To: Design
Subject: Kick-off, M6 cage nut

Our rack customers mount equipment on sheet steel posts with square, unthreaded holes. The post is too thin to tap, and a damaged thread must never cost them a post. We need an M6 snap-in cage nut that an installer can put into any hole, move or replace.

**What it meets**
- Post to EIA-310 / IEC 60297: holes 9.5 mm square, sheet 1.7 to 2.6 mm thick.
- The closest holes are 12.7 mm apart along the post. Every hole must be usable at once.
- Rack screw: M6 x 1. Internal thread to ISO 965, class 6H.

**What it must do**
- Take a tightening torque of 4.5 N m.
- Stay in the post when a screw is started with a push of 100 N, which may act at the edge of the thread.
- Let the thread shift at least 0.25 mm each way, because equipment ears and posts never quite line up.
- Go in and come out from behind the post by a firm thumb or a common hand tool, with no more than 50 N.
- Survive ten fittings without losing its hold.
- Stay seated without a screw, and without rattling, on every post in the range.

**Conditions**
Indoor equipment rooms, 5 to 40 °C, with some condensation in transport and storage.

**Commercial**
- 5,000,000 a year, supplied ready to fit, loose in bags.
- No more than 5 g each. Customers buy them by the thousand, and steel and freight both count.
- Cost aim: 4 euro cents each, packed. Buyers compare this item on price alone, so every operation must earn its place.

Please come back with a design, how each piece is made, and an honest list of what still needs testing.

## Design

**1. What the brief turns into**

Three load cases matter.

- *Tight screw.* 4.5 N m on M6 gives about 4.5 / (0.2 × 0.006) = 3,750 N of clamp.
- *Starting push.* 100 N acts 3 mm off the axis. The hole's edges are 4.75 mm from the axis, so the nearer one carries 100 × (4.75 + 3) / 9.5 = 82 N.
- *Fitting.* The part has to deform to pass the hole, ten times, and come back. This case sizes the spring.

**2. Two pieces, because the thread and the spring want different steel**

A thread formed directly in spring sheet would be cheapest. In 0.4 mm sheet the shear would be 3,750 / (π × 6 × 0.4) = about 500 MPa on less than one turn, and the thread could not float. I use a solid nut, loose in a one-piece sheet cage. The cage itself is the spring, so there is no third piece, weld or rivet to pay for.

**3. Hooks on two sides, passing the hole one at a time**

The cage is a U: a base under the nut and two walls. Each wall turns inward as a shoulder behind the post, then forward as a neck through the hole, then outward as a lip in front.

Both lips could be made short enough to pass together in a straight push. I keep them longer, at 12.6 mm over the tips, so that no squeeze frees both at once. Even fully squeezed they still span about 10 mm against a 9.5 mm hole. The installer hooks one lip, presses the other wall in and swings the second lip through. On the thickest post each lip still overlaps the front face by about 0.9 mm.

**4. Sloping necks serve every post thickness**

Shoulder to lip is 2.8 mm, which leaves 0.2 mm over the thickest post but 1.1 mm over the thinnest. Upright necks would hold the cage there by friction only. They would also use up the shoulder: with a 0.6 mm bend beside a neck face at 4.9 mm, only 0.1 mm of flat would remain.

The necks therefore lean out by 25 degrees.

- Free, they span 9.8 mm at the front face of a 1.7 mm post, so they press on even the thinnest one.
- The slope draws the shoulders onto the post's back. Its tangent, 0.47, is well above steel's usual friction of 0.15 to 0.2.
- Each shoulder gets a 0.55 mm flat.

The hooks are 8.5 mm long, which leaves 0.5 mm at each end of the hole.

**5. The spring: 0.4 mm strip, with the nut as its stop**

Passing a 2.6 mm post takes an estimated 27 N at the top of the wall. That is 27 × 5.0 = 135 N mm in the base. At its narrowest, beside the screw hole, the base has about 4.45 mm of metal, so the stress is 135 / (4.45 × 0.4² / 6) = about 1,140 MPa. I estimate a local peak of 1,330 MPa at the edges. Steel at 50 HRC yields at roughly 1,450 MPa.

In 0.5 mm strip the same movement would raise the peak to 1,330 × 1.25 = 1,660 MPa and the force to 27 × 1.25³ = 53 N. Both fail.

The walls stand 13.2 mm apart outside, so an overeager squeeze lands them on the nut at about the elastic limit. The nut limits the overload at no cost, but with no margin: a nut off centre lets one wall go up to 0.3 mm further, past that limit. The gap must be worked out with this float and the tolerances in it, and recovery from a full squeeze of one wall tried, before release.

Since the base flexes, its ends have no sharp notch beside the screw hole, where it is narrowest. A round ear runs into 2 mm radius hollows beside the tabs. The ear also links each cage to the next in the strip.

**6. Keeping the nut captive but loose**

Four tabs, 1.8 mm wide and 2.8 mm high, close the ends. The nut is 11 mm square and has these freedoms in the free cage:

- 0.3 mm each way toward the walls, where its underside meets the bends
- 0.35 mm each way toward the tabs
- 0.7 mm of lift
- about 4 degrees of turn

The base has a 7 mm hole. Diagonal float is √(0.3² + 0.35²) = 0.46 mm, so a 6 mm screw still clears it while the nut rests on the base.

The cage is 12.5 mm long, 0.2 mm under the hole pitch.

**7. The nut: only as thick as the thread needs**

The nut is 4.7 mm thick. A 6.7 mm countersink at each mouth takes 0.85 mm down to a 5 mm core, which leaves 3.0 mm, or three untouched turns. Thread shear is about 3,750 / (π × 6 × 3.0 × 0.75) = 88 MPa. Cold formed low-carbon steel yields at roughly 300 MPa, or 0.58 × 300 = 174 MPa in shear, so it is enough and the thread needs no heat treatment. A 6 mm nut would add about 1 g and break the mass limit.

**8. Materials and processes at five million a year**

The cost aim argues against stainless strip and machined nuts.

- *Cage:* C45 strip (standing for spring grades C50S to C67S), stamped and bent soft in a progressive die, then hardened and tempered to 50 HRC. The bends stretch the outer fibre by 0.4 / 1.6 = 25%, which hardened strip would not take. The die asks for one thickness, 0.6 mm inside radii, slits beside the tabs and a carrier link.
- *Nut:* C10C wire, cold formed, pierced and tapped. This wastes little more than the punched core. It asks for eased edges and no undercuts.
- *Finish:* barrel zinc on both, which suits indoor air and costs little. The hardened cage is baked afterwards to drive out hydrogen.

No parts are bought in. The screw belongs to the customer.

**Making**

1. Cage: pierce and trim; bend lips, necks and shoulders; fold the walls round a mandrel; slide it off; bend the tabs; cut off.
2. Cage: harden, temper, tumble, zinc plate, bake.
3. Nut: form in three blows, pierce, tap, tumble, zinc plate with room left in the thread.

**Putting together**

Folding the cage round the nut would send the nut through hardening and leave hidden faces poorly plated. The finished nut goes into the finished cage instead.

1. Set the cage in a nest, hooks up.
2. Slide the nut in at 45 degrees, chamfered face down, until one edge is under a shoulder.
3. Press the other edge down. Each neck springs out by an estimated 0.85 mm, at about 1,200 MPa, and closes over the nut.
4. Check thread, float and hook span; count and bag.

**Check against the brief**

| Target | Verdict |
| --- | --- |
| 9.5 mm hole, post 1.7 to 2.6 mm | Met: 2.8 mm grip, necks press at both ends of the range |
| 12.7 mm pitch | Met: 12.5 mm long. A cage can slip 0.5 mm in its hole and touch the next, which has the same play |
| M6 x 1, 6H | Met by design; gauge after plating |
| 4.5 N m | Thread met, at 88 MPa against about 174 MPa. Shoulder bearing open: about 610 MPa is above the soft nut's yield, see the trade-offs. The cage's hold on the turning nut to be tested |
| 100 N starting push | To be tested. Hook bending is 82 × 1.65 / (8.5 × 0.4² / 6) = about 600 MPa, well inside yield, but slipping out of the hole must be tried |
| Shift of 0.25 mm | Met along the post, at 0.35 mm. Toward the walls it is 0.3 mm in the free cage; a thick post leans the walls in, so to be tested there |
| 50 N to fit | To be tested: 27 N at the top of the wall, but an estimated 45 N at mid-wall on the thickest post. Coming out needs the wall pressed in as far again, from behind; its force must be measured too, by thumb and with a screwdriver |
| Ten fittings | To be tested, with a screw tightened each time: estimated peak is below yield, but the equipment's ear bends the lips |
| Seated without a screw | Cage to be tested: estimated 2.5 N a side on the thinnest post, 8 N on the thickest. No rattle: missed, since the loose nut can still rattle inside the cage. Before release the cage must get light spring fingers, cut from its own walls, that steady the nut and still let it shift 0.25 mm. The model doesn't have these fingers yet. They add to the force to fit, which must be tried with them |
| 5 g | Met: 4.5 g |
| Indoor air and condensation | Zinc chosen for it; to be tested |
| 4 cents | Not costed; the choices of carbon steel, two pieces and a cold formed nut serve it |

**Trade-offs still open**

- The shoulders' bearing strips are narrow. On a 1.7 mm post, with the nut centred, about 0.36 mm of flat is clamped on each side: 3,750 / (2 × 0.36 × 8.5) = about 610 MPa. The soft nut will bed in there, and more on one side if it sits off centre: a shift of 0.25 mm leaves 0.36 - 0.25 = 0.11 mm of flat. Before release the flats must reach closer to the hole's edge and the nut must be harder, since flats right up to the edge would still bear 3,750 / (2 × 0.55 × 8.5) = about 400 MPa. The clamp that remains must be measured.
- The lips stand up to 1.5 mm proud of a thin post. The equipment's ear bends them down for good, so a cage moved from a thin post to a thick one may not fit well. I know no cheap cure, as one hook height serves every post, so I need your answer before release: is it enough if a used cage moves only to posts as thick or thinner, and a thicker post gets a new one? Whether it snaps into a post just as thick must be tried first, since lips bent down onto the sheet leave hardly any play for it.
- The spring works close to its limit, so hardness and baking need control.

design.py (build123d, millimetres) builds the pieces and their assembly, and ends with product, the parts list, where each made piece names the folder of its shop programs. Its other words: bodies: what moves as one, the first standing still; joints: a tree, each at 0 in the pose drawn; flexible: thin and springy; stops: copies that meet at the end of a range; order: each copy with the way it comes from, and how far; show: about six seconds of the product at work; slack: loose by nature, but captive; part_of: the larger machine; limbs: a latch, tab or flap that bends as part of its piece; yearly: how many are made in a year; spec: the ratings, loads, sizes and flows of such a product; turn: leaves its place by turning; tools: tool points with their payload.

FILE: design.py
"""M6 snap-in cage nut for the square holes of a 19 inch rack post."""
from math import cos, radians, tan

from build123d import *


# Post: EIA-310 square hole. The hooks are of the class for 1.7 to 2.6; other posts take other hook heights
RACK_HOLE = 9.5
RACK_PITCH = 12.7  # between the closest holes
POST_MIN, POST_MAX = 1.7, 2.6

SHEET = 0.4
BEND_R = 1.5 * SHEET  # inside radius
CORNER_R = SHEET / 2  # corners of the blank
WIDTH = 13.2  # over the walls: the nut stops them at the spring's elastic limit
WALL_LENGTH = 11.3
LEAN = 4  # degrees that a free wall leans out
SHOULDER_Z = 6.2  # the face that lies on the back of the post
TAPER = 1.4  # run over which a wall narrows to its hook
NECK_SPAN = RACK_HOLE + 0.3  # free, at the front face of the thinnest post: the necks press on every post
NECK_LEAN = 25  # degrees; a straight slope draws the shoulders onto the post and lets their flats reach the hole's edge
HOOK_LENGTH = RACK_HOLE - 1
GRIP = POST_MAX + 0.2  # shoulder to lip: the least that snaps over the thickest post
LIP_SPAN = 12.6  # the lips pass the hole one at a time; the nut keeps them from passing together
LENGTH = RACK_PITCH - 0.2  # over the tabs, clear of the next cage
TAB_SPAN = 10.6  # over a pair of tabs
TAB_WIDTH = 1.8
TAB_HEIGHT = 2.8
RELIEF = 0.5  # slit between tab and wall, which keeps the tab's bend from tearing
EAR_APEX = 6.7  # where the flanks of an ear would meet
EAR_ANGLE = 40
EAR_R = 2  # the ear and the hollows beside it are one wave without a notch, since the base springs there
HOLLOW_X = 2.3  # where the flank turns into the hollow
HOLLOW_RISE = 14  # degrees, toward the tab
SCREW_HOLE = 7  # room for the screw's tip as the nut floats

# Nut
THREAD = 6  # ISO 261 M6 x 1, class 6H
PITCH = 1
NUT_SIDE = 11
NUT_HEIGHT = 4.7
NUT_CORNER = 0.8
NUT_EDGE = 0.2
CROWN_D = 13.5  # outside this circle the bearing face falls away to the corners
CROWN_ANGLE = 30
CHAMFER_D = 10  # the underside is chamfered, and so clears the cage's bends as the nut floats
CHAMFER_ANGLE = 20
COUNTERSINK = 6.7  # 90 degrees

OUTER_R = BEND_R + SHEET
MID_R = BEND_R + SHEET / 2
HEIGHT = SHOULDER_Z + GRIP + SHEET
KNEE_X, KNEE_Z = WIDTH / 2 - OUTER_R, SHOULDER_Z - OUTER_R  # centre of the bend from wall to shoulder
HEEL_X = KNEE_X - (KNEE_Z - OUTER_R) * tan(radians(LEAN))  # centre of the bend from base to wall
TAB_X = (TAB_SPAN - TAB_WIDTH) / 2
TAB_IN = TAB_X - TAB_WIDTH / 2
TAB_ROOT = LENGTH / 2 - OUTER_R
RELIEF_Y = TAB_ROOT - SHEET / 2  # end of the slit


def wing_line():
    """Corners of the sheet's middle line, from the middle of the base to the tip of a lip."""
    base, shoulder, lip = SHEET / 2, SHOULDER_Z - SHEET / 2, HEIGHT - SHEET / 2
    heel = HEEL_X + MID_R * tan(radians(90 - LEAN) / 2)
    knee = heel + (shoulder - base) * tan(radians(LEAN))
    touch = NECK_SPAN / 2 - SHEET / 2 / cos(radians(NECK_LEAN))
    neck = [(touch + (z - SHOULDER_Z - POST_MIN) * tan(radians(NECK_LEAN)), z) for z in (shoulder, lip)]
    return [(0, base), (heel, base), (knee, shoulder), *neck, (LIP_SPAN / 2, lip)]


def end_line():
    """Corners of the base's end, from the ear through the hollow to the side of a tab."""
    hollow = EAR_APEX - HOLLOW_X * tan(radians(EAR_ANGLE))
    return [(0, EAR_APEX), (HOLLOW_X, hollow), (TAB_IN, hollow + (TAB_IN - HOLLOW_X) * tan(radians(HOLLOW_RISE)))]


def make_cage():
    with BuildPart() as cage:
        # one quarter: base, wall, shoulder, neck and lip in one section
        with BuildSketch(Plane.XZ):
            with BuildLine():
                FilletPolyline(wing_line(), radius=MID_R)
            trace(line_width=SHEET)
        extrude(amount=-WALL_LENGTH / 2)
        # the wall narrows to the hook across the knee
        with BuildSketch(Plane((KNEE_X, 0, KNEE_Z), x_dir=(-1, 0, 1), z_dir=(-1, 0, -1))):
            Polygon((BEND_R - TAPER, WALL_LENGTH / 2), (BEND_R, HOOK_LENGTH / 2), (HEIGHT, HOOK_LENGTH / 2), (HEIGHT, WALL_LENGTH / 2), align=None)
        extrude(amount=KNEE_Z - OUTER_R, both=True, mode=Mode.SUBTRACT)
        fillet(cage.edges().filter_by(Axis.Z).group_by(Axis.Z)[-1].sort_by(Axis.Y)[-1], CORNER_R)
        # retaining tab, with a slit toward the wall
        with BuildSketch():
            with Locations((TAB_SPAN / 2, RELIEF_Y)):
                RectangleRounded(RELIEF, TAB_HEIGHT, CORNER_R, align=Align.MIN)
            with Locations((TAB_IN, TAB_ROOT)):
                Rectangle(TAB_WIDTH + RELIEF / 2, TAB_HEIGHT, align=Align.MIN)
            Rectangle(TAB_IN, LENGTH, align=Align.MIN)
        extrude(amount=OUTER_R, mode=Mode.SUBTRACT)
        with BuildSketch(Plane.YZ.offset(TAB_X)):
            with BuildLine():
                FilletPolyline((RELIEF_Y, SHEET / 2), ((LENGTH - SHEET) / 2, SHEET / 2), ((LENGTH - SHEET) / 2, TAB_HEIGHT), radius=MID_R)
            trace(line_width=SHEET)
        extrude(amount=TAB_WIDTH / 2, both=True)
        fillet(cage.edges(Select.LAST).filter_by(Axis.Y).group_by(Axis.Z)[-1], CORNER_R)
        mirror(about=Plane.YZ)
        # the middle of the base, which ends in a round ear
        with BuildSketch():
            with BuildLine():
                right = end_line() + [(TAB_IN, TAB_ROOT)]
                left = [(-x, y) for x, y in right[:0:-1]]
                end = FilletPolyline(left + right, radius=[CORNER_R, EAR_R, EAR_R, EAR_R, CORNER_R])
                Polyline(end @ 1, (TAB_X, TAB_ROOT), (TAB_X, 0), (-TAB_X, 0), (-TAB_X, TAB_ROOT), end @ 0)
            make_face()
        extrude(amount=SHEET, dir=(0, 0, 1))
        mirror(about=Plane.XZ)
        Hole(SCREW_HOLE / 2)
    return cage.part


def make_nut():
    with BuildPart() as nut:
        with BuildSketch():
            RectangleRounded(NUT_SIDE, NUT_SIDE, NUT_CORNER)
        extrude(amount=NUT_HEIGHT)
        fillet(nut.edges().group_by(Axis.Z)[-1], NUT_EDGE)
        # crowned corners on top, a chamfer underneath
        drop = (NUT_SIDE - CROWN_D / 2) * tan(radians(CROWN_ANGLE))
        rise = (NUT_SIDE - CHAMFER_D / 2) * tan(radians(CHAMFER_ANGLE))
        with BuildSketch(Plane.XZ):
            Polygon((CHAMFER_D / 2, 0), (NUT_SIDE, 0), (NUT_SIDE, rise), align=None)
            Polygon((CROWN_D / 2, NUT_HEIGHT), (NUT_SIDE, NUT_HEIGHT - drop), (NUT_SIDE, NUT_HEIGHT), align=None)
        revolve(axis=Axis.Z, mode=Mode.SUBTRACT)
        fillet(nut.faces().filter_by(GeomType.CONE).sort_by(Axis.Z)[0].edges().filter_by_position(Axis.Z, NUT_EDGE / 2, NUT_HEIGHT), NUT_EDGE)
        with Locations(Plane.XY.offset(NUT_HEIGHT), -Plane.XY):
            CounterSinkHole(THREAD / 2, COUNTERSINK / 2, counter_sink_angle=90)
    return nut.part


if __name__ == "__main__":
    assembly = Compound(children=[
        Location((0, 0, 0)) * make_cage(),  # Cage-1
        Location((0, 0, SHEET)) * make_nut(),  # Nut-1
    ])

SQUEEZE = 8.3  # degrees a wing, until the nut stops its wall: 30 N at the knees, and 1450 MPa at the base's edges
SNAP = 7.5  # degrees a wing to pass the thickest post, at 27 N; a post 2 thick takes 6.6, at 24 N and 1150 MPa
BOW_X = 2.8  # the whole base bows, and lifts the nut by up to 0.3; each wing turns about the middle of that bow
FLOAT = round(HEEL_X - CHAMFER_D / 2, 1)  # each way, until the nut's underside meets the bend of a wall
WINGS = {"left wing": -1, "right wing": 1}

product = {
    "name": "M6 cage nut",
    "yearly": 5_000_000,
    "part_of": "19 inch rack",
    "pieces": {
        "Cage": {"folder": "cage", "material": "steel C45", "finish": "zinc steel", "flexible": True},
        "Nut": {"folder": "nut", "material": "cold-heading steel C10C", "finish": "zinc steel",
                "threads": [{"male": False, "d": THREAD, "pitch": PITCH, "from": [0, 0, 0], "to": [0, 0, NUT_HEIGHT]}]},
    },
    "bodies": {"cage": ["Cage-1"], "nut": ["Nut-1"]},
    "joints": [{"name": "float", "type": "slide", "on": "cage", "moves": "nut", "at": [0, 0, SHEET], "axis": [1, 0, 0], "range": [-FLOAT, FLOAT], "slack": True}],
    "stops": [{"joint": "float", "at": side * FLOAT, "between": ["Nut-1", wing]} for wing, side in WINGS.items()]
             + [{"joint": wing, "at": SQUEEZE, "between": [wing, "Nut-1"]} for wing in WINGS],
    "limbs": [{"name": wing, "of": "Cage-1", "box": [[min(side * BOW_X, side * WIDTH), -LENGTH, -1], [max(side * BOW_X, side * WIDTH), LENGTH, HEIGHT + 1]],
               "at": [side * BOW_X, 0, SHEET / 2], "axis": [0, -side, 0], "range": [0, SQUEEZE]} for wing, side in WINGS.items()],
    # the nut slides down a chute on its chamfered face until one edge is under a shoulder;
    # a plunger presses the other edge down, which springs each neck out by 0.85, at 1200 MPa
    "order": [{"put": ["Cage-1"]},
              {"put": ["Nut-1"], "turn": {"at": [-NUT_SIDE / 2, 0, 2.5], "axis": [0, -1, 0], "angle": 45}, "path": [[2, 0, 2], [0, 0, HEIGHT]]}],
    "show": [{"move": {wing: SNAP for wing in WINGS}, "seconds": 1.5}, {"move": {wing: 0 for wing in WINGS}, "seconds": 0.5},
             {"move": {"float": FLOAT}, "seconds": 1}, {"move": {"float": -FLOAT}, "seconds": 1.5}, {"move": {"float": 0}, "seconds": 1}],
    "spec": {"size": [WIDTH, LENGTH, HEIGHT], "grams": 4.5, "watts": 0,
             "mates": [["Nut-1", "M6"], ["Cage-1", f"EIA-310 square hole {RACK_HOLE} in a post {POST_MIN} to {POST_MAX} thick"]],
             "swap": {"pull": [0, 0, -1], "grip": "Cage-1", "release": "right wing", "tools": True},
             "loads": [{"on": "Nut-1", "newtons": 100, "way": [0, 0, -1], "at": [THREAD / 2, 0, NUT_HEIGHT]}]},
}
